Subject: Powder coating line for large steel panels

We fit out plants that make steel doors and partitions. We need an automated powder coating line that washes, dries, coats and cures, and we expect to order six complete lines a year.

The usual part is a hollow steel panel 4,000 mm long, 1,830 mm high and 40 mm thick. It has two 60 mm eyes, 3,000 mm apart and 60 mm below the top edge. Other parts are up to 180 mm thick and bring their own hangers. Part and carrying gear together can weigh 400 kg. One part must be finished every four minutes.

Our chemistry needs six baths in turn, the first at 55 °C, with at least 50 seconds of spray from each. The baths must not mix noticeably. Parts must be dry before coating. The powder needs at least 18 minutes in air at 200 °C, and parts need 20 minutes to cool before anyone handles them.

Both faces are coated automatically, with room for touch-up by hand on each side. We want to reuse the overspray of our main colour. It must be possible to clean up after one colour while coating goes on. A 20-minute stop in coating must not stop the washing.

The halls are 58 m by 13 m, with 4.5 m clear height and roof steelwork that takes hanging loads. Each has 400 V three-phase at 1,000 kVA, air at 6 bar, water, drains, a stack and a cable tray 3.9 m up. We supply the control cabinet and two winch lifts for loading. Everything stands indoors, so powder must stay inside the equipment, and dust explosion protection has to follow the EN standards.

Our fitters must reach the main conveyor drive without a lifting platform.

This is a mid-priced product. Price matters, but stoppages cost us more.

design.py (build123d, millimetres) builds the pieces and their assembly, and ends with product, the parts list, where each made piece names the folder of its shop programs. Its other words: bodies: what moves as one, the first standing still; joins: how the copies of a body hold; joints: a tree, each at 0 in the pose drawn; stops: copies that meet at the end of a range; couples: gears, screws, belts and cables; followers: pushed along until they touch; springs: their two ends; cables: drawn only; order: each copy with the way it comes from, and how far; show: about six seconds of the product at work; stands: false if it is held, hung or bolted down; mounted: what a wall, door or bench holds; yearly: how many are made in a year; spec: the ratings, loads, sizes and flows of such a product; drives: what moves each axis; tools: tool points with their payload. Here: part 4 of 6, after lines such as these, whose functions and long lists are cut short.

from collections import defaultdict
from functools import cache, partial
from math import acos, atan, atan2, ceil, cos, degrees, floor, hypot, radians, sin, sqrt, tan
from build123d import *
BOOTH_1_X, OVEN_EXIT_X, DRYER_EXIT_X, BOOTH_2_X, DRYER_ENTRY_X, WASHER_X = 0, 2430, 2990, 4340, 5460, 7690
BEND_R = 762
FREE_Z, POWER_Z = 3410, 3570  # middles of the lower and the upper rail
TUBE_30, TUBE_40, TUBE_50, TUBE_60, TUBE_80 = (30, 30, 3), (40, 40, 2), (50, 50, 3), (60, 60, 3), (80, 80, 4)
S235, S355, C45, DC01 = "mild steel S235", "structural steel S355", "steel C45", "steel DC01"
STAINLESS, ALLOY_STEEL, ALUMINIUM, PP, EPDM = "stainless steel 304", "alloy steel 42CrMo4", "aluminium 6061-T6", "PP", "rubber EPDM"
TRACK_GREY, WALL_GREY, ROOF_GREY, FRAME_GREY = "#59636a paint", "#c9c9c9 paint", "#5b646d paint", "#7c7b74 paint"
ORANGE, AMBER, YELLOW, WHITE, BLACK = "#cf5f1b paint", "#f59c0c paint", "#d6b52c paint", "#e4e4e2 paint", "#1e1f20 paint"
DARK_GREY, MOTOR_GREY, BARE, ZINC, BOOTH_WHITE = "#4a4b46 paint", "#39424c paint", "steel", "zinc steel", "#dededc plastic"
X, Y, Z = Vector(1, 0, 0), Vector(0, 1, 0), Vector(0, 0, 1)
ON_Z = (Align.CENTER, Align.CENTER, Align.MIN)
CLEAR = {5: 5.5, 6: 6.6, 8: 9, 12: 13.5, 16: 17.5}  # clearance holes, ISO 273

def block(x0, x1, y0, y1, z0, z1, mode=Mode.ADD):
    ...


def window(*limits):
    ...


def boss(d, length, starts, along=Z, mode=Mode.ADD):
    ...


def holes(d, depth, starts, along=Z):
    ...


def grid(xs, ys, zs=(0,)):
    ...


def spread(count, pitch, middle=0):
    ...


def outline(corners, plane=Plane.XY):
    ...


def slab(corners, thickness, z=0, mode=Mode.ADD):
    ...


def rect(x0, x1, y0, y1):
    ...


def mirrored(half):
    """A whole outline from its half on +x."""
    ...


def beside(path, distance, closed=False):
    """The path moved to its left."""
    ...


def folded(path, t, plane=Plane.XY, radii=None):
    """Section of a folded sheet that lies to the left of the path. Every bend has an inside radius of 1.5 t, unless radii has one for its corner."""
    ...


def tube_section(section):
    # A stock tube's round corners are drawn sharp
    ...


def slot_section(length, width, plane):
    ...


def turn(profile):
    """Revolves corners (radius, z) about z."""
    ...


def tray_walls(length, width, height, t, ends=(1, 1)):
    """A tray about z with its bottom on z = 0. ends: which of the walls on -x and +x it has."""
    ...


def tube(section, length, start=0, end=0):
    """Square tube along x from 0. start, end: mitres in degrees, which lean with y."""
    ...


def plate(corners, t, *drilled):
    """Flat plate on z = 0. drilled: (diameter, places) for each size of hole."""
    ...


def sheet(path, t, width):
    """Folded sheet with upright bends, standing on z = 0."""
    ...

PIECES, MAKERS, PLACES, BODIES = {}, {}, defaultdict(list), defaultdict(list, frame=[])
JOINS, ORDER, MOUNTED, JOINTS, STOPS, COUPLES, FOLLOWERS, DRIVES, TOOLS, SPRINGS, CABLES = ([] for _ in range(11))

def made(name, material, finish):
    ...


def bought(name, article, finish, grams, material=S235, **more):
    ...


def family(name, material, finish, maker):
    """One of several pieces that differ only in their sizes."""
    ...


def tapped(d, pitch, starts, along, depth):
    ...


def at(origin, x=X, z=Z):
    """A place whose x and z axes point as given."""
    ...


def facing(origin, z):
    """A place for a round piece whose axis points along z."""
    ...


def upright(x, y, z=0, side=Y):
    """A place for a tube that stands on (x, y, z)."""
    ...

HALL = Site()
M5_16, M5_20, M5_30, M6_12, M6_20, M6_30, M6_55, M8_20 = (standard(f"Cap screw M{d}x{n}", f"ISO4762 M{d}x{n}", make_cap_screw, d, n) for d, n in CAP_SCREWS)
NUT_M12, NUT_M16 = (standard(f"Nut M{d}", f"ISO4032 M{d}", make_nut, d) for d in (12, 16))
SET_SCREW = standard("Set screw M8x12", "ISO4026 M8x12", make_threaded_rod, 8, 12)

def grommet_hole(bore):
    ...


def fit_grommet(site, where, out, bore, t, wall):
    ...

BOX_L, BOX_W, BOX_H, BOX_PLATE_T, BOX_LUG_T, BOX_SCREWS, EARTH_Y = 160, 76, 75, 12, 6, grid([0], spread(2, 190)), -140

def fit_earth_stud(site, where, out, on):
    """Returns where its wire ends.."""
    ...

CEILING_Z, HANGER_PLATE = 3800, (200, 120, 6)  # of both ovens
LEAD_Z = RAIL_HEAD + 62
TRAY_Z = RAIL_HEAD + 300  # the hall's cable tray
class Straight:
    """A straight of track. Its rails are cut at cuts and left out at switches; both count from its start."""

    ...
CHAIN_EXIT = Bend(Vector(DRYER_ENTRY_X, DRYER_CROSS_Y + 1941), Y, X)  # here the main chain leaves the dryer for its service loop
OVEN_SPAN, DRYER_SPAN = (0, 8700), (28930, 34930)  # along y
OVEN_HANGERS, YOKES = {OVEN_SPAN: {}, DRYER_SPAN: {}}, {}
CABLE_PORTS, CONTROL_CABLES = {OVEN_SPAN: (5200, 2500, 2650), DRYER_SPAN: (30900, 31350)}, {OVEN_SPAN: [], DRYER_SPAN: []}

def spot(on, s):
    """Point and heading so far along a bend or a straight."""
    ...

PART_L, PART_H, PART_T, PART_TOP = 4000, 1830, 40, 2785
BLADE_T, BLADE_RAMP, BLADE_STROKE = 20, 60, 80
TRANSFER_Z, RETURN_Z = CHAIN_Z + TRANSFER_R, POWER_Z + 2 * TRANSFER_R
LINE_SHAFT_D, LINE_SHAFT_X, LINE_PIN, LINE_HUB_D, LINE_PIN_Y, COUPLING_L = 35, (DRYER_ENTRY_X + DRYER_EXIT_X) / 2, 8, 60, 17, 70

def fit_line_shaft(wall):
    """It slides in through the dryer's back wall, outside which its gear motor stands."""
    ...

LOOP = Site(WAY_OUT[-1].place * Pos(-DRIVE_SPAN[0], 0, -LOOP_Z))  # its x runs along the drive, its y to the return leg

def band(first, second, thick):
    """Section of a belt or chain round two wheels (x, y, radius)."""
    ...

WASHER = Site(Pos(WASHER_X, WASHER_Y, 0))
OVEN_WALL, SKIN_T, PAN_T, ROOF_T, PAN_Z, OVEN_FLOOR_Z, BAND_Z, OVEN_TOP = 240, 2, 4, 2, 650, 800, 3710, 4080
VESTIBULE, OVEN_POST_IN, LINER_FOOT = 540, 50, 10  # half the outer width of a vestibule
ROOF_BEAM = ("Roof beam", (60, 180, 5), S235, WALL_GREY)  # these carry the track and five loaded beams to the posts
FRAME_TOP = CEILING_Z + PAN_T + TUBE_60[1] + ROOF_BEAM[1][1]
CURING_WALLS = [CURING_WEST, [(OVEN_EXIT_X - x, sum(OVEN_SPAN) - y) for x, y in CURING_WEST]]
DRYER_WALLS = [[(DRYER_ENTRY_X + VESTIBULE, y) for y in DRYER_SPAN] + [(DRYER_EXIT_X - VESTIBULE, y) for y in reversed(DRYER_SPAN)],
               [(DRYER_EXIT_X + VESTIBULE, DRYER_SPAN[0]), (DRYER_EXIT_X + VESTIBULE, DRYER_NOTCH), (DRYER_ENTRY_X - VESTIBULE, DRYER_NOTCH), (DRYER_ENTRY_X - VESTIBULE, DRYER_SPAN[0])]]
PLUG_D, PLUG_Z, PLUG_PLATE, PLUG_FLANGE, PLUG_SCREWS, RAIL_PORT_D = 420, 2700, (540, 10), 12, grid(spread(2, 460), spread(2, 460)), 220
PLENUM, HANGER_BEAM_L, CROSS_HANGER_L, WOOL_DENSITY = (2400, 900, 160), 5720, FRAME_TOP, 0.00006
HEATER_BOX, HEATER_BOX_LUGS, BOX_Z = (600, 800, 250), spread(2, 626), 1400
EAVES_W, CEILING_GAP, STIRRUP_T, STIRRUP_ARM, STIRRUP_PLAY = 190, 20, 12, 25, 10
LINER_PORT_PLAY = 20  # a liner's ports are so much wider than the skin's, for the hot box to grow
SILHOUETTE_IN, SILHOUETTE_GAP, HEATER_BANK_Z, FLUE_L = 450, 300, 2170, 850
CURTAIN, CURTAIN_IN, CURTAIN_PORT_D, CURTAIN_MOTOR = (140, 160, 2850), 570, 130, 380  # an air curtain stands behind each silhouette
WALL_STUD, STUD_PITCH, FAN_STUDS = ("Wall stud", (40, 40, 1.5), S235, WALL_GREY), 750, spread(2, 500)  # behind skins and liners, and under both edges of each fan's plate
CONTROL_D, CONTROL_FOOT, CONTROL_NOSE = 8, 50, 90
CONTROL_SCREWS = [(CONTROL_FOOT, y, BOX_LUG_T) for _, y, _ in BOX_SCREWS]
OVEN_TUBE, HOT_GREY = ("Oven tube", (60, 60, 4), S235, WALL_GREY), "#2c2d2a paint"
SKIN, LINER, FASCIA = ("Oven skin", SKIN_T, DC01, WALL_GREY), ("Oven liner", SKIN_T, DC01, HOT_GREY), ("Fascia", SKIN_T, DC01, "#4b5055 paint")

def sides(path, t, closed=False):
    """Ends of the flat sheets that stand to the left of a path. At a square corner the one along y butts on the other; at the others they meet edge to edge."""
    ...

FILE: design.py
def weld_round(sheets, ends, *decks, closed=False):
    """Long sheets are welded to the decks, and each sheet to the next at a square corner."""
    runs = [Vector(*b) - Vector(*a) for a, b in ends]
    for k, (copy, run) in enumerate(zip(sheets, runs)):
        JOINS.extend([copy, deck, "weld"] for deck in decks if run.length > 1000)
        if (k or closed) and abs(run.get_angle(runs[k - 1]) - 90) < 1:
            JOINS.append([copy, sheets[k - 1], "weld"])


def shortened(path, by):
    ends = [tuple(Vector(*a) + (Vector(*b) - Vector(*a)).normalized() * by)[:2] for a, b in (path[:2], path[:-3:-1])]
    return [ends[0], *path[1:-1], ends[1]]


def make_oven_pan(corners, posts, rim=None, ports=()):
    with BuildPart() as part:
        slab(corners, PAN_T)
        if rim:
            slab(beside(corners, rim, True), PAN_T, mode=Mode.SUBTRACT)
        with Locations(*posts):
            Box(TUBE_60[0] + 1, TUBE_60[1] + 1, PAN_T, align=ON_Z, mode=Mode.SUBTRACT)
        if ports:
            holes(CURTAIN_PORT_D, PAN_T, ports)
    return part.part


def make_wool(corners, low, high, posts=(), ports=(), joists=(), beams=(), studs=()):
    with BuildPart() as part:
        slab(corners, high - low, low)
        for y in joists:
            window(min(corners)[0], max(corners)[0], *spread(2, TUBE_60[0] + 2 * (STIRRUP_ARM + STIRRUP_PLAY + 2), y), low, FRAME_TOP + STIRRUP_ARM + 2)
        for x, y, length in beams:
            window(*spread(2, TUBE_60[0] + 4, x), *spread(2, length + 4, y), low, low + TUBE_60[1] + 2)
        for x, y in posts:
            window(*spread(2, TUBE_60[0] + 2, x), *spread(2, TUBE_60[1] + 2, y), low, high)
        for start, way, d in ports:
            holes(d, OVEN_WALL, [start], way)
        if studs:
            with Locations(*(at(point, way) for point, way in studs)):
                Box(WALL_STUD[1][0] + 4, WALL_STUD[1][1] + 4, high, align=ON_Z, mode=Mode.SUBTRACT)
    return part.part


def wool(name, corners, low, high, *cuts):
    area = abs(sum(a[0] * b[1] - b[0] * a[1] for a, b in zip(corners, [*corners[1:], corners[0]]))) / 2
    grams = round(area * (high - low) * WOOL_DENSITY, -3)
    bought(name, f"rock wool slabs 60 kg/m3, cut to fit: {name.lower()}", "#b9a566 plastic", grams, "glass")(lambda: make_wool(corners, low, high, *cuts))
    return name


@made("Stirrup", S235, WALL_GREY)
def make_stirrup():
    """Stands on a hanger beam and slides on a roof beam.."""
    half, high = ROOF_BEAM[1][0] / 2 + STIRRUP_PLAY, ROOF_BEAM[1][1]
    return plate(mirrored([(half, high), (half, 0), (half + STIRRUP_ARM, 0), (half + STIRRUP_ARM, high + STIRRUP_ARM)]), STIRRUP_T)


@made("Silhouette", DC01, HOT_GREY)
def make_silhouette():
    """Two of them narrow each vestibule to what a part needs, which halves the hot air that spills.."""
    return sheet([(SILHOUETTE_GAP / 2, 30), (SILHOUETTE_GAP / 2, 0), (VESTIBULE - OVEN_WALL, 0)], SKIN_T, CEILING_Z - OVEN_FLOOR_Z)


@bought("Air curtain", "upright cross-flow air curtain for 250 C, 400 V 0.55 kW, 3000 m3/h, with weld-on foot and its motor on a cooled stem", HOT_GREY, 28000, STAINLESS)
def make_air_curtain():
    """Draws the chamber's air and blows it across the opening, toward -x. Its motor hangs in the cold under the floor.."""
    wide, deep, high = CURTAIN
    with BuildPart() as part:
        Box(wide, deep, high, align=ON_Z)
        turn([(0, 0), (25, 0), (25, -180), (55, -180), (55, -CURTAIN_MOTOR), (0, -CURTAIN_MOTOR)])
        window(-wide / 2, 0, -10, 10, 40, high - 40)  # nozzle
        window(-30, 50, *spread(2, deep), 40, high - 40)  # inlets
    return part.part


CONTROL_CYLINDER = f"pneumatic cylinder, 32 bore, {BLADE_STROKE} stroke, 6 bar, with end sensors and a front flange that takes a push-pull cable"


@bought("Control cylinder", CONTROL_CYLINDER, "aluminium", 900, ALUMINIUM)
def make_control_cylinder():
    with BuildPart() as part:
        slab([(-24, -24), (CONTROL_FOOT - 15, -105), (CONTROL_FOOT + 30, -105), (CONTROL_FOOT + 30, 105), (CONTROL_FOOT - 15, 105), (-24, 24)], BOX_LUG_T)
        block(-24, 24, -24, 24, 0, CONTROL_NOSE + BLADE_STROKE + 45)
        holes(12, CONTROL_NOSE, [(0, 0, 0)])
        holes(32, BLADE_STROKE + 20, [(0, 0, CONTROL_NOSE)])
        holes(CLEAR[5], BOX_LUG_T, CONTROL_SCREWS, -Z)
    return part.part


@bought("Control rod", CONTROL_CYLINDER, BARE, 200)
def make_control_rod():
    with BuildPart() as part:
        boss(11.96, CONTROL_NOSE, [(0, 0, 10)])
        boss(31.94, 20, [(0, 0, CONTROL_NOSE)])
    return part.part


def fit_control(wall, x, y, joint, travel, port, elbow):
    """A cylinder outside the wall, and the stainless push-pull cable by which it works a joint inside."""
    name, site = f"{joint} cylinder", HALL.within(at((x + BOX_PLATE_T, y, LEAD_Z), Y, X))
    site.put("Box plate", Pos(CONTROL_FOOT, 0, -BOX_PLATE_T), weld=[wall])
    pair = [site.put("Control cylinder"), site.put("Control rod", way=None, body=name)]
    site.screws(M5_16, CONTROL_SCREWS, Z)
    site.joint(name, "slide", "frame", (0, 0, CONTROL_NOSE), Z, [0, BLADE_STROKE])
    STOPS.extend({"joint": name, "at": limit, "between": pair} for limit in (0, BLADE_STROKE))
    DRIVES.append({"joint": name, "by": pair, "rated": 370, "peak": 370, "speed": 200})
    COUPLES.append({"follows": joint, "drive": name, "ratio": travel / BLADE_STROKE, "cable": True})
    HALL.lead(CONTROL_D, port, elbow, (elbow.X, y, LEAD_Z), site.point(0, 0, 10), finish="stainless steel", bend=12)
    for point, body in zip((CABLES[-1]["through"][k] for k in (0, -1)), (joint, name)):
        point[0] = body
    site.lead(8, (0, 24, CONTROL_NOSE), (0, TRAY_Z - LEAD_Z, CONTROL_NOSE))


@bought("Heater bank", "duct heater 400 V 50 kW, sixteen finned tubular elements in a weld-in frame, with thermal cut-out", "stainless steel", 21000, STAINLESS)
def make_heater_bank():
    """Stands in the plenum under the fan, whose plug its leads pass.."""
    half, deep = PLENUM[1] / 2 - 30, PLENUM[2] - 20
    with BuildPart() as part:
        for y in spread(2, 2 * half):
            block(-220, 220, *spread(2, 4, y), 0, deep)
        boss(32, 2 * half, grid(spread(8, 52), [-half], spread(2, 60, deep / 2)), Y)
    return part.part


@bought("Flue", f"flue pipe 160 x 1, {FLUE_L} long, to the hall's stack", "stainless steel", 3400, STAINLESS)
def make_flue():
    with BuildPart() as part:
        turn(rect(79, 80, 0, FLUE_L))
    return part.part


@made("Plenum", DC01, HOT_GREY)
def make_plenum():
    """The fan draws through the round hole and blows out of the slots.."""
    high, wide, deep = PLENUM
    with BuildPart() as part:
        tray_walls(high, wide, deep, SKIN_T, (0, 1))
        holes(300, SKIN_T, [(PLUG_Z - OVEN_FLOOR_Z - high / 2, 0, 0)])
        with Locations(*grid(spread(5, 220, -high / 4), [0])):
            Box(50, wide - 200, SKIN_T, align=ON_Z, mode=Mode.SUBTRACT)
    return part.part


@made("Plug plate", S235, WALL_GREY)
def make_plug_plate():
    side, t = PLUG_PLATE
    return plate(rect(*spread(2, side), *spread(2, side)), t, (PLUG_D, [(0, 0, 0)]), (8, PLUG_SCREWS))


def plug():
    block(*spread(2, 500), *spread(2, 500), 0, PLUG_FLANGE)
    boss(PLUG_D - 10, OVEN_WALL + PLUG_PLATE[1], [(0, 0, 0)], -Z)
    holes(CLEAR[8], PLUG_FLANGE, PLUG_SCREWS)


@bought("Heater fan", "oven plug unit: fan 400 V 3 kW, 7000 m3/h, in a 50 kW heater ring, with PT100 and thermal cut-out", MOTOR_GREY, 62000)
def make_heater_fan():
    inside = -OVEN_WALL - PLUG_PLATE[1]
    with BuildPart() as part:
        plug()
        turn([(0, PLUG_FLANGE), (60, PLUG_FLANGE), (60, 70), (100, 70), (100, 330), (80, 360), (0, 360)])
        turn([(0, inside), (20, inside), (20, inside - 30), (160, inside - 30), (160, inside - 150), (130, inside - 150), (130, inside - 40), (0, inside - 40)])
        turn(rect(180, 200, inside, inside - 140))
    return part.part


@bought("Exhaust fan", "oven exhaust fan 400 V 0.75 kW, 2600 m3/h, with wall plug, relief flap and air-flow switch", MOTOR_GREY, 38000)
def make_exhaust_fan():
    with BuildPart() as part:
        plug()
        turn([(0, PLUG_FLANGE), (210, PLUG_FLANGE), (210, 190), (80, 190), (80, 360), (0, 360)])
        boss(160, 330, [(100, 0, 102)], Y)
        holes(220, OVEN_WALL + 170, [(0, 0, 170)], -Z)
        holes(150, 330, [(100, 0, 102)], Y)
    return part.part


@bought("Heater box", "power box IP54, 400 V 630 A, with isolator, fuses, contactors, thyristor stages and limit controller", "#d8d4c4 paint", 60000)
def make_heater_box():
    wide, high, deep = HEATER_BOX
    with BuildPart() as part:
        block(*spread(2, wide), *spread(2, high), 0, deep)
        for x in HEATER_BOX_LUGS:
            block(*spread(2, 30, x), -105, 105, 0, BOX_LUG_T)
            holes(CLEAR[5], BOX_LUG_T, [(x, y, 0) for _, y, _ in BOX_SCREWS])
        boss(50, 30, [(0, 0, deep)])
    return part.part


def lay_oven_frame(kind, posts, z, joists, decks=(), bed=None):
    """Tubes from post to post, and joists across. kind: of the joists, and of the two long sides that carry them.
    bed: the plate on which these two lie, lower by a hanger beam's height."""
    half, ring, long_sides = TUBE_60[0] / 2, [], []
    for a, b in zip(posts, [*posts[1:], posts[0]]):
        a, b = Vector(*a, z), Vector(*b, z)
        way = (b - a).normalized()
        slant = degrees(atan(way.Y / way.X)) if abs(way.X) > 0.1 else 0
        short = way * (half / cos(radians(slant)))
        carries = abs(b.Y - a.Y) > PART_L
        down, under = (Z * TUBE_60[1], [bed]) if carries and bed else (Vector(), decks)
        ring.append(HALL.strut(kind if carries else OVEN_TUBE, a + short - down, b - short - down, mitre=slant, weld=under))
        long_sides += ring[-1:] * carries
    xs = [x for x, _ in posts]
    return ring, [HALL.strut(kind, (min(xs) + half, y, z), (max(xs) - half, y, z), weld=long_sides) for y in joists]


def stud_places(wall, fans):
    """For each stud of a wall: the side it stands on, its point on the outer face, and the way along that side. fans: their points on that face."""
    for k, (a, b) in enumerate(zip(wall, wall[1:])):
        side = Straight(Vector(*a), Vector(*b))
        bays = ceil(side.length / STUD_PITCH) if side.length > 1000 else 1
        for s in [side.reach(fan) + u for fan in fans if side.holds(fan) for u in FAN_STUDS] or spread(bays - 1, side.length / bays, side.length / 2):
            yield k, *spot(side, s)


def bearing_wall_ends(wall):
    """The long sides carry the roof beams on their studs, and their skins pass the load to a stud that is welded along each leg.
    For each such stud: the side it stands on, its corner, and the way along that side.."""
    for k, (a, b) in enumerate(zip(wall, wall[1:])):
        if abs(b[1] - a[1]) > PART_L:
            yield k, min(a, b), Y
            yield k, max(a, b), -Y


def build_oven(label, walls, span, lines, heaters, exhaust, passages=(), fit_out=None):
    """passages: for what else passes a wall, its point on the skin, its point on the liner, the way in, and the ports' diameter.
    fit_out: puts in what goes in before the ceiling; it is given the skins."""
    corners = [corner for wall in walls for corner in wall]
    east, posts, joists = max(x for x, _ in corners), beside(corners, OVEN_POST_IN, True), spread(3, 1300, sum(span) / 2)
    square = [(Vector(east, y, PLUG_Z), PLUG_D) for y in (*heaters, exhaust)] + [(Vector(east, y, LEAD_Z), 3 * CONTROL_D) for y in CABLE_PORTS[span]]
    passages = [*((point, point, -X, d) for point, d in square), *passages]
    skin_ports, liner_ports = ([(*passage[k], passage[3] + k * LINER_PORT_PLAY) for passage in passages] for k in (0, 1))
    wool_ports = [(outer + aslant / 2, way, d + round(aslant.length)) for outer, inner, way, d in passages for aslant in [inner - outer - way * (inner - outer).dot(way)]]
    mouths = [(min((u for u, _ in lines), key=lambda u: abs(u - x)), x, y, 1 if y == span[0] else -1) for wall in walls for x, y in (wall[0], wall[-1])]
    mouths = [(track, 1 if x > track else -1, y, inward) for track, x, y, inward in mouths]
    curtains = [(track + side * (VESTIBULE - OVEN_WALL - CURTAIN[0] / 2 - 5), y + inward * CURTAIN_IN, 0) for track, side, y, inward in mouths]
    outer = [[inner[0], *wall, inner[-1]] for wall in walls for inner in [beside(wall, OVEN_WALL)]]
    inside = [shortened(wall, SKIN_T) for wall in walls]
    linings = [beside(shortened(wall, CEILING_GAP), OVEN_WALL - SKIN_T) for wall in walls]
    room, low = [corner for wall in inside for corner in beside(wall, OVEN_WALL - LINER_FOOT)], PAN_Z + TUBE_60[1]
    ported = lambda sheets: next(copy for wall in sheets for copy in wall if "ports" in copy)

    pan_name = family(f"{label} pan", S235, WALL_GREY, lambda: make_oven_pan(corners, posts, ports=curtains))
    pan = HALL.put(pan_name, Pos(0, 0, PAN_Z - PAN_T), -Z)
    sills, floor_joists = lay_oven_frame(OVEN_TUBE, posts, PAN_Z + TUBE_60[1] / 2, joists, [pan])
    HALL.put(wool(f"{label} floor wool", room, low, OVEN_FLOOR_Z - ROOF_T, (), [((x, y, low), Z, CURTAIN_PORT_D) for x, y, _ in curtains]), travel=50, glue=floor_joists)
    deck = HALL.put(family(f"{label} floor", DC01, HOT_GREY, lambda: plate(room, ROOF_T, (CURTAIN_PORT_D, curtains))), Pos(0, 0, OVEN_FLOOR_Z - ROOF_T), travel=50)
    legs = [HALL.strut(OVEN_TUBE, (x, y, 0), (x, y, FRAME_TOP), Z, OVEN_FLOOR_Z + 50, mounted=True, weld=[sills[k - 1], sills[k]]) for k, (x, y) in enumerate(posts)]
    liners = [[HALL.wall(LINER, a, b, OVEN_FLOOR_Z, CEILING_Z, Z, 200, liner_ports) for a, b in sides(path, SKIN_T)] for path in linings]
    for y in heaters:
        site = HALL.within(at((east - OVEN_WALL - PLENUM[2], y, OVEN_FLOOR_Z + PLENUM[0] / 2), Z, X))
        bench = site.aside()
        plenum = bench.put("Plenum", weld=[ported(liners)])
        bench.put("Heater bank", Pos(HEATER_BANK_Z - OVEN_FLOOR_Z - PLENUM[0] / 2, 0, SKIN_T), Z, 200, weld=[plenum])
        site.fit(bench, f"plenum {len(PLACES['Plenum'])}", X, 200)
    for (track, side, y, inward), liner, curtain in zip(mouths, (lining[k] for lining in liners for k in (0, -1)), curtains):
        HALL.put("Silhouette", at((track, y + inward * SILHOUETTE_IN, OVEN_FLOOR_Z if side > 0 else CEILING_Z), X * side, Z * side), Z, 200, weld=[liner])
        HALL.put("Air curtain", at(Vector(curtain) + Z * OVEN_FLOOR_Z, X * side), Z, CURTAIN_MOTOR + 20, weld=[deck])
    skins = [[HALL.wall(SKIN, a, b, PAN_Z, BAND_Z, Z, ports=skin_ports) for a, b in sides(path, SKIN_T)] for path in outer]
    studs, half = [[], []], WALL_STUD[1][0] / 2
    stud = family(WALL_STUD[0], *WALL_STUD[2:], partial(tube, WALL_STUD[1], CEILING_Z - OVEN_FLOOR_Z))
    for wall, skin, lining, places in zip(walls, skins, liners, studs):
        for k, point, way in stud_places(wall, [Vector(east, y) for y in (*heaters, exhaust)]):
            cold, hot = (point + Z.cross(way) * depth for depth in (SKIN_T + half, OVEN_WALL - SKIN_T - half))
            places += [(cold, way), (hot, way)]
            HALL.put(stud, at(cold + Z * OVEN_FLOOR_Z, Z, way), weld=[skin[k + 1]])
            HALL.put(stud, at(hot + Z * OVEN_FLOOR_Z, Z, way), weld=[lining[k]])
        for k, corner, way in bearing_wall_ends(wall):
            n = corners.index(corner)
            inward = 1 if posts[n][0] > corner[0] else -1
            cold = Vector(corner[0] + inward * (SKIN_T + half), posts[n][1]) + way * (TUBE_60[0] / 2 + half)
            places.append((cold, way))
            HALL.put(stud, at(cold + Z * OVEN_FLOOR_Z, Z, way), weld=[skin[k + 1], legs[n]])
    for path, after, wall, other in zip(outer, outer[::-1], skins, skins[::-1]):
        HALL.wall(("Threshold", SKIN_T, DC01, WALL_GREY), path[-1], after[0], PAN_Z, OVEN_FLOOR_Z, weld=[wall[-1], other[0]])
    for k, wall in enumerate(inside):
        filling = [*beside(wall, SKIN_T), *reversed(beside(wall, OVEN_WALL - LINER_FOOT - 1))]
        HALL.put(wool(f"{label} wall wool {k + 1}", filling, low + 2, CEILING_Z - 2, posts, wool_ports, (), (), studs[k]), travel=CEILING_Z, glue=skins[k][1:2])
    if fit_out:
        fit_out(skins)
    ceiling_name = family(f"{label} ceiling", S235, HOT_GREY, lambda: plate(beside(corners, EAVES_W + CEILING_GAP, True), PAN_T))
    ceiling = HALL.put(ceiling_name, Pos(0, 0, CEILING_Z), Z, 200, weld=OVEN_HANGERS[span])
    rim = HALL.put(family(f"{label} eaves", S235, WALL_GREY, lambda: make_oven_pan(beside(corners, SKIN_T, True), posts, EAVES_W)), Pos(0, 0, CEILING_Z), Z, 300)
    for sheets, path, decks in [*zip(skins, outer, [(pan,)] * 2), *zip(liners, linings, [(deck, ceiling)] * 2)]:
        weld_round(sheets, sides(path, SKIN_T), *decks)
    z = CEILING_Z + PAN_T + TUBE_60[1] / 2
    hung = defaultdict(list)  # a hanger beam lies over every yoke, and over both long liners
    for point in OVEN_HANGERS[span].values():
        hung[round(point.X)].append(point.Y)
    across = [(x, (min(ys + joists) + max(ys + joists)) / 2, CROSS_HANGER_L) for x, ys in hung.items() if x not in dict(lines)]
    over_liners = [(x + side * (VESTIBULE - OVEN_WALL), y) for side, (x, y) in zip((-1, 1), lines)]
    hangers = [(x, y, HANGER_BEAM_L) for x, y in lines + over_liners] + across
    beams = [HALL.strut(OVEN_TUBE, (x, y - length / 2, z), (x, y + length / 2, z), weld=[ceiling]) for x, y, length in hangers]
    eaves, roof_joists = lay_oven_frame(ROOF_BEAM, posts, FRAME_TOP - ROOF_BEAM[1][1] / 2, joists, bed=rim)
    JOINS.extend([leg, eaves[k - j], "weld"] for k, leg in enumerate(legs) for j in (0, 1))
    JOINS.append([roof_joists[1], beams[1], "weld"])  # the hot box's one fixed point, on the fans' side
    for (x, _, _), beam in zip(hangers, beams):
        for y in joists:
            HALL.put("Stirrup", at((x - STIRRUP_T / 2, y, z + TUBE_60[1] / 2), Y, X), Z, 220, weld=[beam])
    fascias = [HALL.wall(FASCIA, a, b, BAND_Z, OVEN_TOP - ROOF_T, Z) for a, b in sides(corners, SKIN_T, True)]
    HALL.put(wool(f"{label} roof wool", beside(corners, 2 * OVEN_POST_IN, True), CEILING_Z + PAN_T, OVEN_TOP - ROOF_T, (), (), joists, hangers), travel=370, glue=[rim])
    roof = HALL.put(family(f"{label} roof", DC01, ROOF_GREY, lambda: plate(corners, ROOF_T)), Pos(0, 0, OVEN_TOP - ROOF_T))
    weld_round(fascias, sides(corners, SKIN_T, True), rim, roof, closed=True)
    east_skin = ported(skins)
    box_y = (exhaust + heaters[0]) / 2
    site = HALL.within(at((east + BOX_PLATE_T, box_y, BOX_Z), Y, X))
    for x in HEATER_BOX_LUGS:
        site.put("Box plate", Pos(x, 0, -BOX_PLATE_T), weld=[east_skin])
    site.put("Heater box")
    site.screws(M5_16, [(x, y, BOX_LUG_T) for x in HEATER_BOX_LUGS for _, y, _ in BOX_SCREWS], Z)
    (x, y), leg = min(zip(posts, legs), key=lambda post: hypot(post[0][0] - east, post[0][1] - box_y))
    for u, z in zip(spread(2, HEATER_BOX[0] - 200), (PAN_Z - 100, PAN_Z - 200)):  # two earth wires of 95 mm2, half of the feed's section
        stud, gland = fit_earth_stud(HALL, (x + TUBE_60[0] / 2, y, z), X, leg), site.point(u, -HEATER_BOX[1] / 2, 50)
        HALL.lead(18, gland, (gland.X, gland.Y, z), (gland.X, y + 150, z), stud)
    top, foot = site.point(0, HEATER_BOX[1] / 2, 50), site.point(0, -HEATER_BOX[1] / 2, 120)
    for k, y in enumerate((exhaust, *heaters)):
        site = HALL.within(at((east + PLUG_PLATE[1], y, PLUG_Z), Y, X))
        site.put("Plug plate", Pos(0, 0, -PLUG_PLATE[1]), weld=[east_skin])
        fan = site.put("Heater fan" if k else "Exhaust fan", travel=500)
        site.screws(M8_20, [(u, v, PLUG_FLANGE) for u, v, _ in PLUG_SCREWS], Z)
        if not k:
            site.put("Flue", facing((100, 330, 102), Y), Y, weld=[fan])
        gland, z = top + Y * (80 * k - 160), 2350 - 60 * k
        HALL.lead(36 if k else 12, gland, (gland.X, gland.Y, z), (gland.X, y, z), (gland.X, y, PLUG_Z - (60 if k else 210)))
    for (x, y, _), u in zip(sorted(curtains, key=lambda p: p[1]), spread(len(curtains), 40)):
        gland, z = foot + Y * u, PAN_Z - 60
        lane, v = east - VESTIBULE + u, joists[1] + u
        HALL.lead(10, gland, (gland.X, gland.Y, z), (lane, gland.Y, z), (lane, v, z), (x + 120, v, z), (x + 120, y, z), (x + 55, y, z))
    for y, control in zip(CABLE_PORTS[span], CONTROL_CABLES[span]):
        fit_control(east_skin, east, y, *control)


def build_curing_oven():
    reach = HANGER_BEAM_L / 2 + 50
    build_oven("Oven", CURING_WALLS, OVEN_SPAN, [(BOOTH_1_X, OVEN_SPAN[1] - reach), (OVEN_EXIT_X, OVEN_SPAN[0] + reach)], spread(4, 1000, 3650), 900)


def build_dryer():
    middle = sum(DRYER_SPAN) / 2
    east, back = DRYER_ENTRY_X + VESTIBULE, DRYER_SPAN[1]
    leaving = [CHAIN_EXIT.along(degrees(acos(1 - (x - DRYER_ENTRY_X) / BEND_R)))[0] + Z * (POWER_Z - 20) for x in (east, east - OVEN_WALL)]
    entering, shaft = Vector(DRYER_EXIT_X, back, POWER_Z - 20), Vector(LINE_SHAFT_X, back, TRANSFER_Z)  # the chain's ports lie low, for its dogs
    passages = [(*leaving, -X, RAIL_PORT_D), (entering, entering, -Y, RAIL_PORT_D), (shaft, shaft, -Y, LINE_SHAFT_D + 10)]
    build_oven("Dryer", DRYER_WALLS, DRYER_SPAN, [(DRYER_EXIT_X, middle), (DRYER_ENTRY_X, middle)], spread(3, 1200, middle + 700), DRYER_SPAN[0] + 1100, passages,
               lambda skins: fit_line_shaft(skins[0][2]))


# ======================================================================================================================
# Gun mover: a truck on floor rails carries a column, in which a belt lifts three guns. x points to the booth
# ======================================================================================================================
WORK_APPROACH, WORK_STROKE, OVERTRAVEL, GUN_Z = [-320, 180], [-750, 1250], 20, 1600
APPROACH, STROKE = ([low - OVERTRAVEL, high + OVERTRAVEL] for low, high in (WORK_APPROACH, WORK_STROKE))  # from buffer to buffer
GUN_YS, GUN_D, GUN_SPAN = spread(3, 300, 150), 40, (-60, 800)
GUIDE_W, GUIDE_H, BLOCK_W, BLOCK_L, BLOCK_TOP = 20, 17.5, 44, 78, 30  # size 20 profile rail and its block
BLOCK_SCREWS, BUFFER_L, BUFFER_SEAT, RAIL_SPARE = grid(spread(2, 36), spread(2, 32)), 30, 22, 80
BUFFER_IN = RAIL_SPARE - (BLOCK_L + BUFFER_L) / 2
BED, BED_T, FLOOR_RAIL_Y, TRUCK_BLOCKS = rect(-980, 300, -200, 200), 12, 170, (-380, 20)
FLOOR_RAIL_SPAN = (TRUCK_BLOCKS[0] + APPROACH[0] - RAIL_SPARE, TRUCK_BLOCKS[1] + APPROACH[1] + RAIL_SPARE)
FLOOR_RAIL_L = FLOOR_RAIL_SPAN[1] - FLOOR_RAIL_SPAN[0]
FLOOR_RAIL_SCREWS = (BUFFER_IN, 90, 330, 570, 750, 1050, FLOOR_RAIL_L - BUFFER_IN)  # a screw in some of its holes only
TRUCK_SPAN, TRUCK_W, TRUCK_T = (-990, 110), 540, 10
TRUCK_TOP = BED_T + BLOCK_TOP + TRUCK_T
PINION_X, RACK_PITCH_R, RACK_W, RACK_L = -600, 20, 20, 600  # module 2, 20 teeth
RACK_X, RACK_Y = PINION_X + sum(APPROACH) / 2, -RACK_PITCH_R - RACK_W / 2
RACK_SCREWS, WORM_SCREWS = grid(spread(3, 240), [0]), grid(spread(2, 100), spread(2, 126))
HOOD_FRONT, HOOD_TOP, HOOD_T, BULKHEAD_T = -110, 290, 1.5, 10
HOOD_SCREWS = (-900, -200)
COLUMN_D, COLUMN_W, COLUMN_TOP, COLUMN_T, CAP_H, LIP_GAP = 200, 220, 3060, 2, 120, 11
COLUMN_H, LIP_FLANGE, COLUMN_SCREWS, GLAND = COLUMN_TOP - CAP_H - TRUCK_TOP, 20, grid(spread(2, 160), (125, 265)), (200, 130)
HOOD_L = HOOD_FRONT + BULKHEAD_T - TRUCK_SPAN[0] + HOOD_T
STAY_ZS, STAY_T, STAY_SCREWS, BELT_SLOT, PINION_HUB = (400, 2860), 10, spread(2, 20), 12, 16
MAST, MAST_TOP, AXLE_SHANK = (80, 60, 5), 3020, 22
PULLEY_Z, IDLER_Z, PULLEY_R, BELT_T, BELT_W, BELT_X = 160, 2960, 45, 5, 25, -70  # AT10, 30 teeth
PULLEY_W, PULLEY_FLANGE, STROKE_SCREWS = 33, 52, grid(spread(2, 130), spread(2, 130))
IDLER_BEARING = (20, 47, 20.6)  # 3204: bore, outside, width
# Circlips DIN 471 20 and DIN 472 47: the groove's diameter and width, the ring's thickness and breadth, its lugs' height and their eyes
AXLE_CLIP, BORE_CLIP, CLIP_GAP = (19, 1.3, 1.2, 2.6, 4, 2), (49.5, 1.85, 1.75, 4.4, 6.4, 2.5), 50  # degrees from eye to eye
CARRIAGE_BLOCKS, CARRIAGE_SPAN, CARRIAGE_T, CLAMP_Z = (-190, -30), (-230, 10), 10, -130  # from the guns' height
CARRIAGE_X = MAST[0] / 2 + BLOCK_TOP
MAST_RAIL_SPAN = (GUN_Z + STROKE[0] + CARRIAGE_BLOCKS[0] - RAIL_SPARE, GUN_Z + STROKE[1] + CARRIAGE_BLOCKS[1] + RAIL_SPARE)
MAST_RAIL_L = MAST_RAIL_SPAN[1] - MAST_RAIL_SPAN[0]
MAST_RAIL_SCREWS = (BUFFER_IN, *spread(5, 540, MAST_RAIL_L / 2), MAST_RAIL_L - BUFFER_IN)  # a screw in some of its holes only
CLAMP, CLAMP_SCREWS = (50, 200, 22), grid(spread(2, 36), spread(4, 50))  # wide, long, thick
GUN_BAR, GUN_BAR_X, GUN_BAR_L, GUN_FOOT = (40, 40, 3), 155, 680, 35
GUN_BAR_Z = GUN_Z - GUN_FOOT - GUN_BAR[1] / 2
HOSE_BOX, HOSE_BOX_Z, HOSE_D, HOSE_SLEEVE_D, HOSE_ENDS = (400, 200, 110), 930, 22, 52, []
HOSE_YS, HOSE_LOOP_Z, MOTOR_GROMMET = spread(len(GUN_YS), 60), 2020, 30  # each hose loops high enough to reach the top of the stroke
GUIDE = "size 20 profile rail with its carriage blocks, for the gun {}"
RACK_SET = "rack and pinion set, module 2, 20 teeth"
APPROACH_MOTOR = "worm gear motor 0.12 kW, 400 V, 30:1, 14 N m, with absolute multiturn encoder"
STROKE_MOTOR = "helical gear brake motor 0.75 kW, 400 V, 6.5:1, 31 N m, brake 8 N m, with absolute multiturn encoder"
IDLER_BEARING_NAME = "double-row ball bearing 3204-2RS"


def guide_rail(length, screws):
    with BuildPart() as part:
        block(0, length, *spread(2, GUIDE_W), 0, GUIDE_H)
        holes(6, GUIDE_H, grid(screws, [0]))
        holes(9.5, GUIDE_H, grid(screws, [0], [9]))
    return part.part


def guide_block():
    with BuildPart() as part:
        block(*spread(2, BLOCK_L), *spread(2, BLOCK_W), 4.6, BLOCK_TOP)
        window(*spread(2, BLOCK_L), *spread(2, GUIDE_W + 0.1), 0, GUIDE_H + 0.05)
        holes(5, 8, [(x, y, BLOCK_TOP) for x, y, _ in BLOCK_SCREWS], -Z)
    return part.part


BLOCK_THREADS = tapped(5, 0.8, [(x, y, BLOCK_TOP) for x, y, _ in BLOCK_SCREWS], -Z, 8)

@bought("Floor rail", GUIDE.format("approach"), BARE, 2450)
def make_floor_rail():
    return guide_rail(FLOOR_RAIL_L, FLOOR_RAIL_SCREWS)


@bought("Truck block", GUIDE.format("approach"), BARE, 300, threads=BLOCK_THREADS)
def make_truck_block():
    return guide_block()


@bought("Mast rail", GUIDE.format("stroke"), BARE, 5200)
def make_mast_rail():
    return guide_rail(MAST_RAIL_L, MAST_RAIL_SCREWS)


@bought("Carriage block", GUIDE.format("stroke"), BARE, 300, threads=BLOCK_THREADS)
def make_carriage_block():
    return guide_block()


@bought("End buffer", "screw-on end stop with buffer for a size 20 profile rail", BLACK, 90)
def make_end_buffer():
    with BuildPart() as part:
        block(*spread(2, BUFFER_L), -16, 16, 3, BLOCK_TOP - 3)
        window(*spread(2, BUFFER_L), *spread(2, GUIDE_W + 0.2), 0, GUIDE_H)
        holes(CLEAR[5], BLOCK_TOP, [(0, 0, 0)])
        holes(9.5, BLOCK_TOP, [(0, 0, BUFFER_SEAT)])
    return part.part


@made("Mover bed", S235, DARK_GREY)
def make_mover_bed():
    rails = grid([FLOOR_RAIL_SPAN[0] + s for s in FLOOR_RAIL_SCREWS], spread(2, 2 * FLOOR_RAIL_Y))
    return plate(BED, BED_T, (5, rails), (6, [(RACK_X + x, RACK_Y, 0) for x, _, _ in RACK_SCREWS]), (CLEAR[12], grid((BED[0][0] + 40, BED[1][0] - 40), spread(2, 200))))


@bought("Rack", RACK_SET, "blackened steel", 1600, C45)
def make_rack():
    """Drawn to its pitch line."""
    with BuildPart() as part:
        block(*spread(2, RACK_L), *spread(2, RACK_W), 0, RACK_W)
        holes(CLEAR[6], RACK_W, RACK_SCREWS)
        holes(11, RACK_W, [(x, y, 10) for x, y, _ in RACK_SCREWS])
    return part.part


@bought("Pinion", RACK_SET, "blackened steel", 270, C45, threads=tapped(8, 1.25, [(-19, 0, RACK_W + PINION_HUB / 2)], X, 12))
def make_pinion():
    with BuildPart() as part:
        boss(2 * RACK_PITCH_R - 0.4, RACK_W, [(0, 0, 0)])
        boss(38, PINION_HUB, [(0, 0, RACK_W)])
        holes(14, RACK_W + PINION_HUB, [(0, 0, 0)])
        window(0, 9.3, -2.5, 2.5, 0, RACK_W + PINION_HUB)
        holes(8, 19, [(0, 0, RACK_W + PINION_HUB / 2)], -X)
    return part.part


@bought("Approach motor", APPROACH_MOTOR, MOTOR_GREY, 5500, ALUMINIUM)
def make_approach_motor():
    with BuildPart() as part:
        block(-60, 60, -73, 73, 0, 10)
        block(-42, 42, -42, 42, 10, 125)
        boss(110, 200, [(-42, 0, 82)], -X)
        holes(20, 70, [(0, 0, 0)])
        holes(CLEAR[6], 10, WORM_SCREWS)
    return part.part


@bought("Approach shaft", APPROACH_MOTOR, BARE, 250)
def make_approach_shaft():
    end, seat = BED_T + 2 - TRUCK_TOP, RACK_W + PINION_HUB
    with BuildPart() as part:
        boss(19.96, 70 - end - seat, [(0, 0, end + seat)])
        boss(13.97, seat, [(0, 0, end)])
        block(0, 9, -2.48, 2.48, end + 2, end + seat - 2)
    return part.part


@made("Truck plate", S235, ORANGE)
def make_truck_plate():
    blocks = [(x + u, y + v, 0) for x, y, _ in grid(TRUCK_BLOCKS, spread(2, 2 * FLOOR_RAIL_Y)) for u, v, _ in BLOCK_SCREWS]
    with BuildPart() as part:
        block(*TRUCK_SPAN, *spread(2, TRUCK_W), 0, TRUCK_T)
        holes(CLEAR[5], TRUCK_T, blocks)
        holes(46, TRUCK_T, [(PINION_X, 0, 0)])
        holes(6, TRUCK_T, [(PINION_X + x, y, 0) for x, y, _ in WORM_SCREWS])
        for side in (1, -1):
            holes(5, 13, grid(HOOD_SCREWS, [side * TRUCK_W / 2], [TRUCK_T / 2]), Y * -side)
    return part.part


@made("Bulkhead", S235, ORANGE)
def make_bulkhead():
    """Closes the hood and carries the stroke motor, whose axis is the origin. The motor slides down in its slots to tension the belt."""
    half, top = TRUCK_W / 2, HOOD_TOP - HOOD_T - PULLEY_Z
    corners = mirrored([(half, TRUCK_TOP - PULLEY_Z), (half, top - 3), (half - 3, top)])
    with BuildPart() as part:
        slab(corners, BULKHEAD_T)
        holes(2 * PULLEY_FLANGE + 6, BULKHEAD_T, [(0, 0, 0)])
        holes(5, BULKHEAD_T, [(y, z - PULLEY_Z, 0) for y, z, _ in COLUMN_SCREWS])
        holes(grommet_hole(MOTOR_GROMMET), BULKHEAD_T, [(GLAND[0], GLAND[1] - PULLEY_Z, 0)])
        for screw in STROKE_SCREWS:
            extrude(slot_section(CLEAR[8] + BELT_SLOT, CLEAR[8], Plane(screw, x_dir=Y, z_dir=Z)), amount=BULKHEAD_T, mode=Mode.SUBTRACT)
    return part.part


@made("Column stay", S235, DARK_GREY)
def make_column_stay():
    """Reaches from the mast to a side of the column.."""
    reach = COLUMN_W / 2 - COLUMN_T
    with BuildPart() as part:
        block(-20, 20, MAST[1] / 2, reach, *spread(2, STAY_T))
        holes(5, 13, grid(STAY_SCREWS, [reach]), -Y)
    return part.part


@made("Mast", S235, DARK_GREY)
def make_mast():
    with BuildPart() as part:
        extrude(tube_section((MAST[1], MAST[0], MAST[2])), amount=MAST_TOP - TRUCK_TOP, dir=X)
        holes(5, MAST[2], grid([MAST_RAIL_SPAN[0] + s - TRUCK_TOP for s in MAST_RAIL_SCREWS], [0], [MAST[0] / 2]), -Z)
        holes(AXLE_SHANK, MAST[2], [(IDLER_Z - TRUCK_TOP, 0, -MAST[0] / 2)])
        holes(16.5, MAST[0], [(IDLER_Z - TRUCK_TOP, 0, -MAST[0] / 2)])
    return part.part


@bought("Stroke motor", STROKE_MOTOR, MOTOR_GREY, 19000, ALUMINIUM, threads=tapped(8, 1.25, STROKE_SCREWS, -Z, 14))
def make_stroke_motor():
    with BuildPart() as part:
        block(-80, 80, -80, 80, 0, -130)
        boss(150, 290, [(0, 0, -130)], -Z)
        holes(30, 80, [(0, 0, 0)], -Z)
        holes(8, 14, STROKE_SCREWS, -Z)
    return part.part


@bought("Stroke shaft", STROKE_MOTOR, BARE, 700)
def make_stroke_shaft():
    seat = BELT_X - PULLEY_W / 2 - HOOD_FRONT
    with BuildPart() as part:
        boss(29.96, 80 + seat, [(0, 0, -80)])
        boss(24.97, PULLEY_W, [(0, 0, seat)])
        block(0, 15.5, -3.98, 3.98, seat + 2, seat + PULLEY_W - 2)
    return part.part


def flanged(bore_side):
    """Profile of a belt wheel about z = 0, closed by the given corners of its bore."""
    half, inner = PULLEY_W / 2, BELT_W / 2 + 1
    return [(PULLEY_FLANGE, -half), (PULLEY_FLANGE, -inner), (PULLEY_R, -inner), (PULLEY_R, inner), (PULLEY_FLANGE, inner), (PULLEY_FLANGE, half), *bore_side]


@bought("Belt pulley", "toothed pulley AT10, 30 teeth, 25 bore with keyway", "aluminium", 520, ALUMINIUM, threads=tapped(8, 1.25, [(-PULLEY_R, 0, 0)], X, PULLEY_R - 12.5))
def make_belt_pulley():
    with BuildPart() as part:
        turn(flanged([(12.5, PULLEY_W / 2), (12.5, -PULLEY_W / 2)]))
        window(0, 15.8, -4, 4, *spread(2, PULLEY_W))
        holes(8, PULLEY_R, [(0, 0, 0)], -X)
    return part.part


IDLER_SEAT = IDLER_BEARING[1] / 2 - 0.015
IDLER_PROFILE = flanged([(IDLER_SEAT + 0.5, PULLEY_W / 2), (IDLER_SEAT, PULLEY_W / 2 - 0.5), (IDLER_SEAT, -IDLER_BEARING[2] / 2), (20.5, -IDLER_BEARING[2] / 2), (20.5, -PULLEY_W / 2)])


@made("Idler", ALUMINIUM, "aluminium")
def make_idler():
    with BuildPart() as part:
        turn(IDLER_PROFILE)
        holes(BORE_CLIP[0], BORE_CLIP[1], [(0, 0, IDLER_BEARING[2] / 2)])
    return part.part


def circlip(sizes, way):
    """way: 1 on a shaft, -1 in a bore. Its taper toward the lugs is left off"""
    groove, _, t, broad, lug, eye = sizes
    eyes = [X.rotate(Axis.Z, angle) * (groove + way * (lug + 0.2)) / 2 for angle in (0, -CLIP_GAP)]
    with BuildPart() as part:
        revolve(outline(rect(*sorted((groove / 2, groove / 2 + way * broad)), 0, t), Plane.XZ), Axis.Z, 360 - CLIP_GAP)
        boss(lug - 0.2, t, eyes)
        holes(eye, t, eyes)
    return part.part


@bought("Circlip 47", "circlip for bores DIN 472 47 x 1.75", "blackened steel", 7.5, "spring steel")
def make_bore_circlip():
    return circlip(BORE_CLIP, -1)


@bought("Circlip 20", "circlip for shafts DIN 471 20 x 1.2", "blackened steel", 1.4, "spring steel")
def make_axle_circlip():
    return circlip(AXLE_CLIP, 1)


def bearing_ring(inner):
    bore, outside, width = IDLER_BEARING
    middle = (bore + outside) / 4
    r0, r1 = (bore / 2, middle - 0.02) if inner else (middle, outside / 2)
    with BuildPart() as part:
        turn(rect(r0, r1, *spread(2, width)))
    return part.part


@bought("Idler inner ring", IDLER_BEARING_NAME, BARE, 60, "bearing steel 100Cr6")
def make_idler_inner_ring():
    return bearing_ring(True)


@bought("Idler outer ring", IDLER_BEARING_NAME, BARE, 100, "bearing steel 100Cr6")
def make_idler_outer_ring():
    return bearing_ring(False)


AXLE_COLLAR, AXLE_SEAT, AXLE_TAIL = -MAST[0] / 2 - BELT_X - IDLER_BEARING[2] / 2, IDLER_BEARING[0] / 2 + 0.005, MAST[0] + 19
AXLE_SHOULDER = MAST[0] - MAST[2]  # the nut draws it against the inside of the mast's front wall
AXLE_PROFILE = [(0, AXLE_TAIL), (6.5, AXLE_TAIL), (8, AXLE_TAIL - 1.5), (8, AXLE_SHOULDER), (AXLE_SHANK / 2 - 0.05, AXLE_SHOULDER), (AXLE_SHANK / 2 - 0.05, -1),
                (13, -1), (13, -AXLE_COLLAR), (AXLE_SEAT, -AXLE_COLLAR),
                (AXLE_SEAT, -AXLE_COLLAR - 24), (AXLE_SEAT - 1, -AXLE_COLLAR - 25), (0, -AXLE_COLLAR - 25)]
AXLE_GROOVE = (-AXLE_COLLAR - IDLER_BEARING[2] - AXLE_CLIP[1], -AXLE_COLLAR - IDLER_BEARING[2])


@made("Idler axle", C45, BARE)
def make_idler_axle():
    with BuildPart() as part:
        turn(AXLE_PROFILE)
        revolve(outline(rect(AXLE_CLIP[0] / 2, AXLE_SEAT, *AXLE_GROOVE), Plane.XZ), Axis.Z, mode=Mode.SUBTRACT)
    return part.part


@bought("Stroke belt", "toothed belt 25 AT10, polyurethane with steel cords", "#2a2a2a plastic", 900, "TPU")
def make_stroke_belt():
    # Cut to length, its two ends meet in the belt clamp; drawn closed and without teeth
    with BuildPart() as part:
        extrude(band((0, 0, PULLEY_R), (0, IDLER_Z - PULLEY_Z, PULLEY_R), BELT_T), amount=BELT_W / 2, both=True)
    return part.part


@made("Carriage plate", S235, BLACK)
def make_carriage_plate():
    """x runs up from the guns' height."""
    screws = [(z + u, v, 0) for z in CARRIAGE_BLOCKS for u, v, _ in BLOCK_SCREWS]
    return plate(rect(*CARRIAGE_SPAN, -PULLEY_R - BELT_T - CARRIAGE_T, 30), CARRIAGE_T, (CLEAR[5], screws))


@made("Belt arm", S235, BLACK)
def make_belt_arm():
    (wide, long, _), reach = CLAMP, CARRIAGE_X - BELT_X
    return plate([(x, y) for y, x in mirrored([(long / 2, -wide / 2), (long / 2, wide / 2), (35, reach)])], CARRIAGE_T, (CLEAR[5], CLAMP_SCREWS))


@bought("Belt clamp", "toothed clamp plate for 25 AT10, 200 long, tapped M5", "aluminium", 560, ALUMINIUM, threads=tapped(5, 0.8, CLAMP_SCREWS, Z, CLAMP[2]))
def make_belt_clamp():
    """Ten teeth hold each end of the belt. They are left off"""
    wide, long, t = CLAMP
    return plate(rect(*spread(2, wide), *spread(2, long)), t, (5, CLAMP_SCREWS))


@made("Gun arm", S235, BLACK)
def make_gun_arm():
    reach, bar = GUN_BAR_X - GUN_BAR[0] / 2 - CARRIAGE_X - CARRIAGE_T, GUN_BAR_Z - GUN_Z
    return plate([(0, bar - 95), (reach, bar - GUN_BAR[1] / 2), (reach, bar + GUN_BAR[1] / 2), (0, bar + GUN_BAR[1] / 2)], CARRIAGE_T)


@made("Gun bar", S235, BLACK)
def make_gun_bar():
    with BuildPart() as part:
        extrude(tube_section(GUN_BAR), amount=GUN_BAR_L, dir=X)
        seats = grid([y - GUN_YS[1] + GUN_BAR_L / 2 for y in GUN_YS], [0], [-GUN_BAR[1] / 2])
        holes(CLEAR[6], GUN_BAR[1], seats)
        holes(12, GUN_BAR[2], seats)  # the screws' heads pass the lower wall
    return part.part


@bought("Powder gun", "automatic corona powder gun, 24 V, 100 kV, on its lance and holder", "#2b2d30 plastic", 1100, "acetal (POM)", threads=tapped(6, 1, [(GUN_BAR_X, 0, -GUN_FOOT)], Z, 20))
def make_powder_gun():
    back, tip = GUN_SPAN
    with BuildPart() as part:
        revolve(outline([(back, 5), (back, 15), (tip - 330, 15), (tip - 320, GUN_D / 2), (tip - 60, GUN_D / 2), (tip - 20, 10), (tip, 10), (tip, 5)]), Axis.X)
        block(*spread(2, GUN_BAR[0] + 12, GUN_BAR_X), -18, 18, -GUN_FOOT - 10, -10)
        window(*spread(2, GUN_BAR[0] + 1, GUN_BAR_X), -18, 18, -GUN_FOOT - 10, -GUN_FOOT)  # sits astride the bar, so that it can't turn
        holes(6, 20, [(GUN_BAR_X, 0, -GUN_FOOT)])
    return part.part


@made("Mover hood", DC01, ORANGE)
def make_mover_hood():
    """Lies open side up; its open end is at -x."""
    with BuildPart() as part:
        tray_walls(HOOD_L, TRUCK_W + 2 * HOOD_T, HOOD_TOP - TRUCK_TOP + TRUCK_T + 6, HOOD_T, (0, 1))
        holes(CLEAR[5], TRUCK_W + 2 * HOOD_T, grid([HOOD_FRONT + BULKHEAD_T - HOOD_L / 2 - x for x in HOOD_SCREWS], [-TRUCK_W / 2 - HOOD_T], [HOOD_TOP - TRUCK_TOP + TRUCK_T / 2]), Y)
    return part.part


@made("Column side", DC01, ORANGE)
def make_column_side():
    x, y = COLUMN_D / 2, COLUMN_W / 2
    with BuildPart() as part:
        extrude(folded([(x, y - LIP_FLANGE), (x, y), (-x, y), (-x, y - LIP_FLANGE)], COLUMN_T), amount=COLUMN_H, dir=Z)
        holes(CLEAR[5], COLUMN_T, grid(STAY_SCREWS, [y], [z - TRUCK_TOP for z in STAY_ZS]), -Y)
    return part.part


@made("Column back", DC01, ORANGE)
def make_column_back():
    """y runs up from the truck."""
    with BuildPart() as part:
        block(*spread(2, COLUMN_W - 2 * LIP_FLANGE), 0, COLUMN_H, 0, COLUMN_T)
        window(-73, 73, 0, PULLEY_Z + 80 - TRUCK_TOP, 0, COLUMN_T)  # over the motor's shaft and screws
        holes(CLEAR[5], COLUMN_T, [(x, z - TRUCK_TOP, 0) for x, z, _ in COLUMN_SCREWS])
    return part.part


@made("Sealing lip", EPDM, "black rubber")
def make_sealing_lip():
    # Away from the gun arm the two lips close on each other; drawn parted all along
    return plate(rect(0, COLUMN_H, 0, (COLUMN_W - LIP_GAP) / 2 - 5), 3)


@made("Column cap", DC01, BLACK)
def make_column_cap():
    with BuildPart() as part:
        tray_walls(COLUMN_D, COLUMN_W, CAP_H, COLUMN_T)
    return part.part


@made("Hose box", DC01, ORANGE)
def make_hose_box():
    """Each gun's hose and lead pass through it, gripped by a grommet at its top and one at its foot."""
    high, wide, deep = HOSE_BOX
    with BuildPart() as part:
        tray_walls(high, wide, deep, HOOD_T)
        holes(grommet_hole(HOSE_D + 2), high, grid([high / 2], HOSE_YS, [deep / 2]), -X)
    return part.part


def fit_guide(site, rail_name, block_name, screws, blocks, body, limits):
    """A profile rail along x, with its blocks and a buffer at each end of their travel."""
    site.put(rail_name)
    riders = [site.put(block_name, Pos(s, 0, 0), None, body=body) for s in blocks]
    site.screws(M5_16, grid(screws[1:-1], [0], [9]), Z)
    for s, limit, rider in zip((screws[0], screws[-1]), limits, riders):
        buffer = site.put("End buffer", Pos(s, 0, 0))
        site.screws(M5_30, [(s, 0, BUFFER_SEAT)], Z)
        STOPS.append({"joint": body, "at": limit, "between": [rider, buffer]})


def build_gun_mover(site, number):
    approach, stroke = f"gun approach {number}", f"gun stroke {number}"
    site.put("Mover bed", mounted=True)
    for y in spread(2, 2 * FLOOR_RAIL_Y):
        start = FLOOR_RAIL_SPAN[0]
        fit_guide(site.within(Pos(start, y, BED_T)), "Floor rail", "Truck block", FLOOR_RAIL_SCREWS, [x - start for x in TRUCK_BLOCKS], approach, APPROACH)
    rack = site.put("Rack", Pos(RACK_X, RACK_Y, BED_T))
    site.screws(M6_20, [(RACK_X + x, RACK_Y, BED_T + 10) for x, _, _ in RACK_SCREWS], Z)
    truck = site.within(body=approach)
    bench = truck.aside()
    deck = bench.put("Truck plate", Pos(0, 0, TRUCK_TOP - TRUCK_T))
    bulkhead = bench.put("Bulkhead", at((HOOD_FRONT, 0, PULLEY_Z), Y, X), weld=[deck])
    mast = bench.put("Mast", upright(0, 0, TRUCK_TOP, X), weld=[deck])
    for side, z, _ in grid((1, -1), STAY_ZS):
        bench.put("Column stay", at((0, 0, z), X * side), Y * side, weld=[mast])
    fit_grommet(bench, (HOOD_FRONT + BULKHEAD_T, *GLAND), X, MOTOR_GROMMET, BULKHEAD_T, bulkhead)
    truck.fit(bench, f"truck {number}")
    truck.screws(M5_16, [(x + u, y + v, TRUCK_TOP) for x, y, _ in grid(TRUCK_BLOCKS, spread(2, 2 * FLOOR_RAIL_Y)) for u, v, _ in BLOCK_SCREWS], Z)
    foot = truck.within(at((HOOD_FRONT, 0, PULLEY_Z), Y, X))
    bench = foot.aside()
    stroke_motor = [bench.put("Stroke motor"), bench.put("Stroke shaft", way=None, body=f"{stroke} pulley")]
    pulley = bench.put("Belt pulley", Pos(0, 0, BELT_X - HOOD_FRONT), Z, 40, body=f"{stroke} pulley")
    bench.within(body=f"{stroke} pulley").screws(SET_SCREW, [(-12.485 - 12, 0, BELT_X - HOOD_FRONT)], -X, 50)
    foot.fit(bench, f"stroke drive {number}", -Z)
    foot.screws(M8_20, [(x, y, BULKHEAD_T) for x, y, _ in STROKE_SCREWS], Z)
    worm = truck.within(Pos(PINION_X, 0, TRUCK_TOP))
    bench = worm.aside()
    motor = bench.put("Approach motor")
    rotor = bench.put("Approach shaft", way=None, body=f"{approach} pinion")
    pinion = bench.put("Pinion", Pos(0, 0, BED_T + 2 - TRUCK_TOP), -Z, 40, body=f"{approach} pinion")
    bench.within(body=f"{approach} pinion").screws(SET_SCREW, [(-6.985 - 12, 0, BED_T + 2 - TRUCK_TOP + RACK_W + PINION_HUB / 2)], -X)
    worm.fit(bench, f"approach drive {number}")
    worm.screws(M6_20, [(x, y, 10) for x, y, _ in WORM_SCREWS], Z)
    site.joint(approach, "slide", "frame", (0, FLOOR_RAIL_Y, BED_T + GUIDE_H / 2), X, APPROACH)
    worm.joint(f"{approach} pinion", "hinge", approach, (0, 0, 0), Z)
    COUPLES.append({"follows": f"{approach} pinion", "drive": approach, "ratio": -degrees(1 / RACK_PITCH_R), "between": [pinion, rack], "unit": True})
    DRIVES.append({"joint": approach, "by": [motor, rotor], "rated": 650, "peak": 1200, "speed": 95})

    head = truck.within(at((BELT_X, 0, IDLER_Z), Y, X))
    bench = head.aside()
    idler = bench.put("Idler", body=f"{stroke} idler")
    bench.put("Idler outer ring", travel=40, body=f"{stroke} idler", press=[idler])
    inner = bench.put("Idler inner ring", way=None)
    bench.put("Circlip 47", Pos(0, 0, IDLER_BEARING[2] / 2), travel=20, body=f"{stroke} idler", snap=[idler])
    axle = bench.put("Idler axle", Pos(0, 0, -MAST[0] / 2 - BELT_X), Z, 50, press=[inner])
    bench.put("Circlip 20", facing((0, 0, -IDLER_BEARING[2] / 2), -Z), -Z, 20, snap=[axle])
    head.fit(bench, f"idler {number}", -Z, 120)
    head.put(NUT_M16, Pos(0, 0, MAST[0] / 2 - BELT_X))
    belt = truck.put("Stroke belt", at((BELT_X, 0, PULLEY_Z), Y, X), "threaded")
    start = MAST_RAIL_SPAN[0]
    fit_guide(truck.within(at((MAST[0] / 2, 0, start), Z, X)), "Mast rail", "Carriage block", MAST_RAIL_SCREWS, [GUN_Z + z - start for z in CARRIAGE_BLOCKS], stroke, STROKE)
    carriage = site.within(body=stroke)
    bench = carriage.aside()
    face = bench.put("Carriage plate", at((CARRIAGE_X, 0, GUN_Z), Z, X))
    bench.put("Belt arm", at((BELT_X, PULLEY_R + BELT_T, GUN_Z + CLAMP_Z), X, Y), -X, weld=[face])
    arm = bench.put("Gun arm", at((CARRIAGE_X + CARRIAGE_T, CARRIAGE_T / 2, GUN_Z), X, -Y), X, weld=[face])
    bench.put("Gun bar", at((GUN_BAR_X, GUN_YS[1] - GUN_BAR_L / 2, GUN_BAR_Z), Y), X, weld=[arm])
    carriage.fit(bench, f"carriage {number}", X, 200)
    carriage.screws(M5_16, [(CARRIAGE_X + CARRIAGE_T, v, GUN_Z + z + u) for z in CARRIAGE_BLOCKS for u, v, _ in BLOCK_SCREWS], X, 25)
    carriage.put("Belt clamp", at((BELT_X, PULLEY_R, GUN_Z + CLAMP_Z), X, -Y), -X)
    carriage.screws(M5_30, [(BELT_X + x, PULLEY_R + BELT_T + CARRIAGE_T, GUN_Z + CLAMP_Z + z) for x, z, _ in CLAMP_SCREWS], Y)
    cover_gun_mover(truck, number)
    guns = [carriage.put("Powder gun", Pos(0, y, GUN_Z)) for y in GUN_YS]
    carriage.screws(M6_20, grid([GUN_BAR_X], GUN_YS, [GUN_Z - GUN_FOOT - GUN_BAR[2]]), -Z, 70)
    site.joint(stroke, "slide", approach, (MAST[0] / 2 + GUIDE_H / 2, 0, GUN_Z + CARRIAGE_BLOCKS[1]), Z, STROKE)
    foot.joint(f"{stroke} pulley", "hinge", approach, (0, 0, 0), Z)
    head.joint(f"{stroke} idler", "hinge", approach, (0, 0, 0), Z)
    cord = PULLEY_R + BELT_T / 2
    site.cable(1, BARE, (f"{stroke} pulley", (BELT_X, cord, PULLEY_Z), Z), (stroke, (BELT_X, cord, GUN_Z + CLAMP_Z), Z))
    COUPLES.append({"follows": f"{stroke} pulley", "drive": stroke, "ratio": degrees(1 / cord), "cable": True})
    COUPLES.append({"follows": f"{stroke} idler", "drive": f"{stroke} pulley", "between": [idler, pulley], "belt": belt})
    DRIVES.append({"joint": stroke, "by": stroke_motor, "rated": 600, "peak": 1200, "speed": 1000, "brake": True})
    TOOLS.append({"on": guns[1], "at": site.point(GUN_SPAN[1], GUN_YS[1], GUN_Z), "payload_kg": 2})
    back, box_top = -COLUMN_D / 2 - HOSE_BOX[2] / 2, HOSE_BOX_Z + HOSE_BOX[0] / 2
    floor, mouth = (back, -TRUCK_W - 150, HOSE_SLEEVE_D / 2 + 1), Vector(back, -240, 450)
    for y, gun_y, angle in zip(HOSE_YS, GUN_YS, (-20, 100, 220)):  # each gun's 14 mm powder hose and its 24 V lead, in one sheath; the three lie side by side in the sleeve
        site.cable(HOSE_D, "black rubber", (approach, mouth + Z.rotate(Axis.Y, angle) * 0.6 * HOSE_D, Y), (approach, (back, y, box_top - HOSE_BOX[0] - 100), Z),
                   (approach, (back, y, box_top + 20), Z), (approach, (back - 230, y, HOSE_LOOP_Z), -X),
                   (stroke, (back - 420, (y + gun_y) / 2, 1700), -Z), (stroke, (GUN_SPAN[0] - 200, gun_y, GUN_Z), X), (stroke, (GUN_SPAN[0], gun_y, GUN_Z), X))
    site.cable(HOSE_SLEEVE_D, "black rubber", ("frame", floor, Y), ("frame", (back, 70 - TRUCK_W, 230), Z), (approach, mouth, Y))
    HOSE_ENDS.append(site.point(*floor))
    for end, z in (((-330, 75), GLAND[1] + 7), ((PINION_X, 42), GLAND[1] - 7)):  # power and encoder of each motor, and the stroke motor's brake
        site.cable(12, "black rubber", ("frame", (330, 700, z - 100), -Y), (approach, (HOOD_FRONT + 150, GLAND[0], z), -X), (approach, (HOOD_FRONT - 60, GLAND[0], z), -X), (approach, (*end, z), -Y))
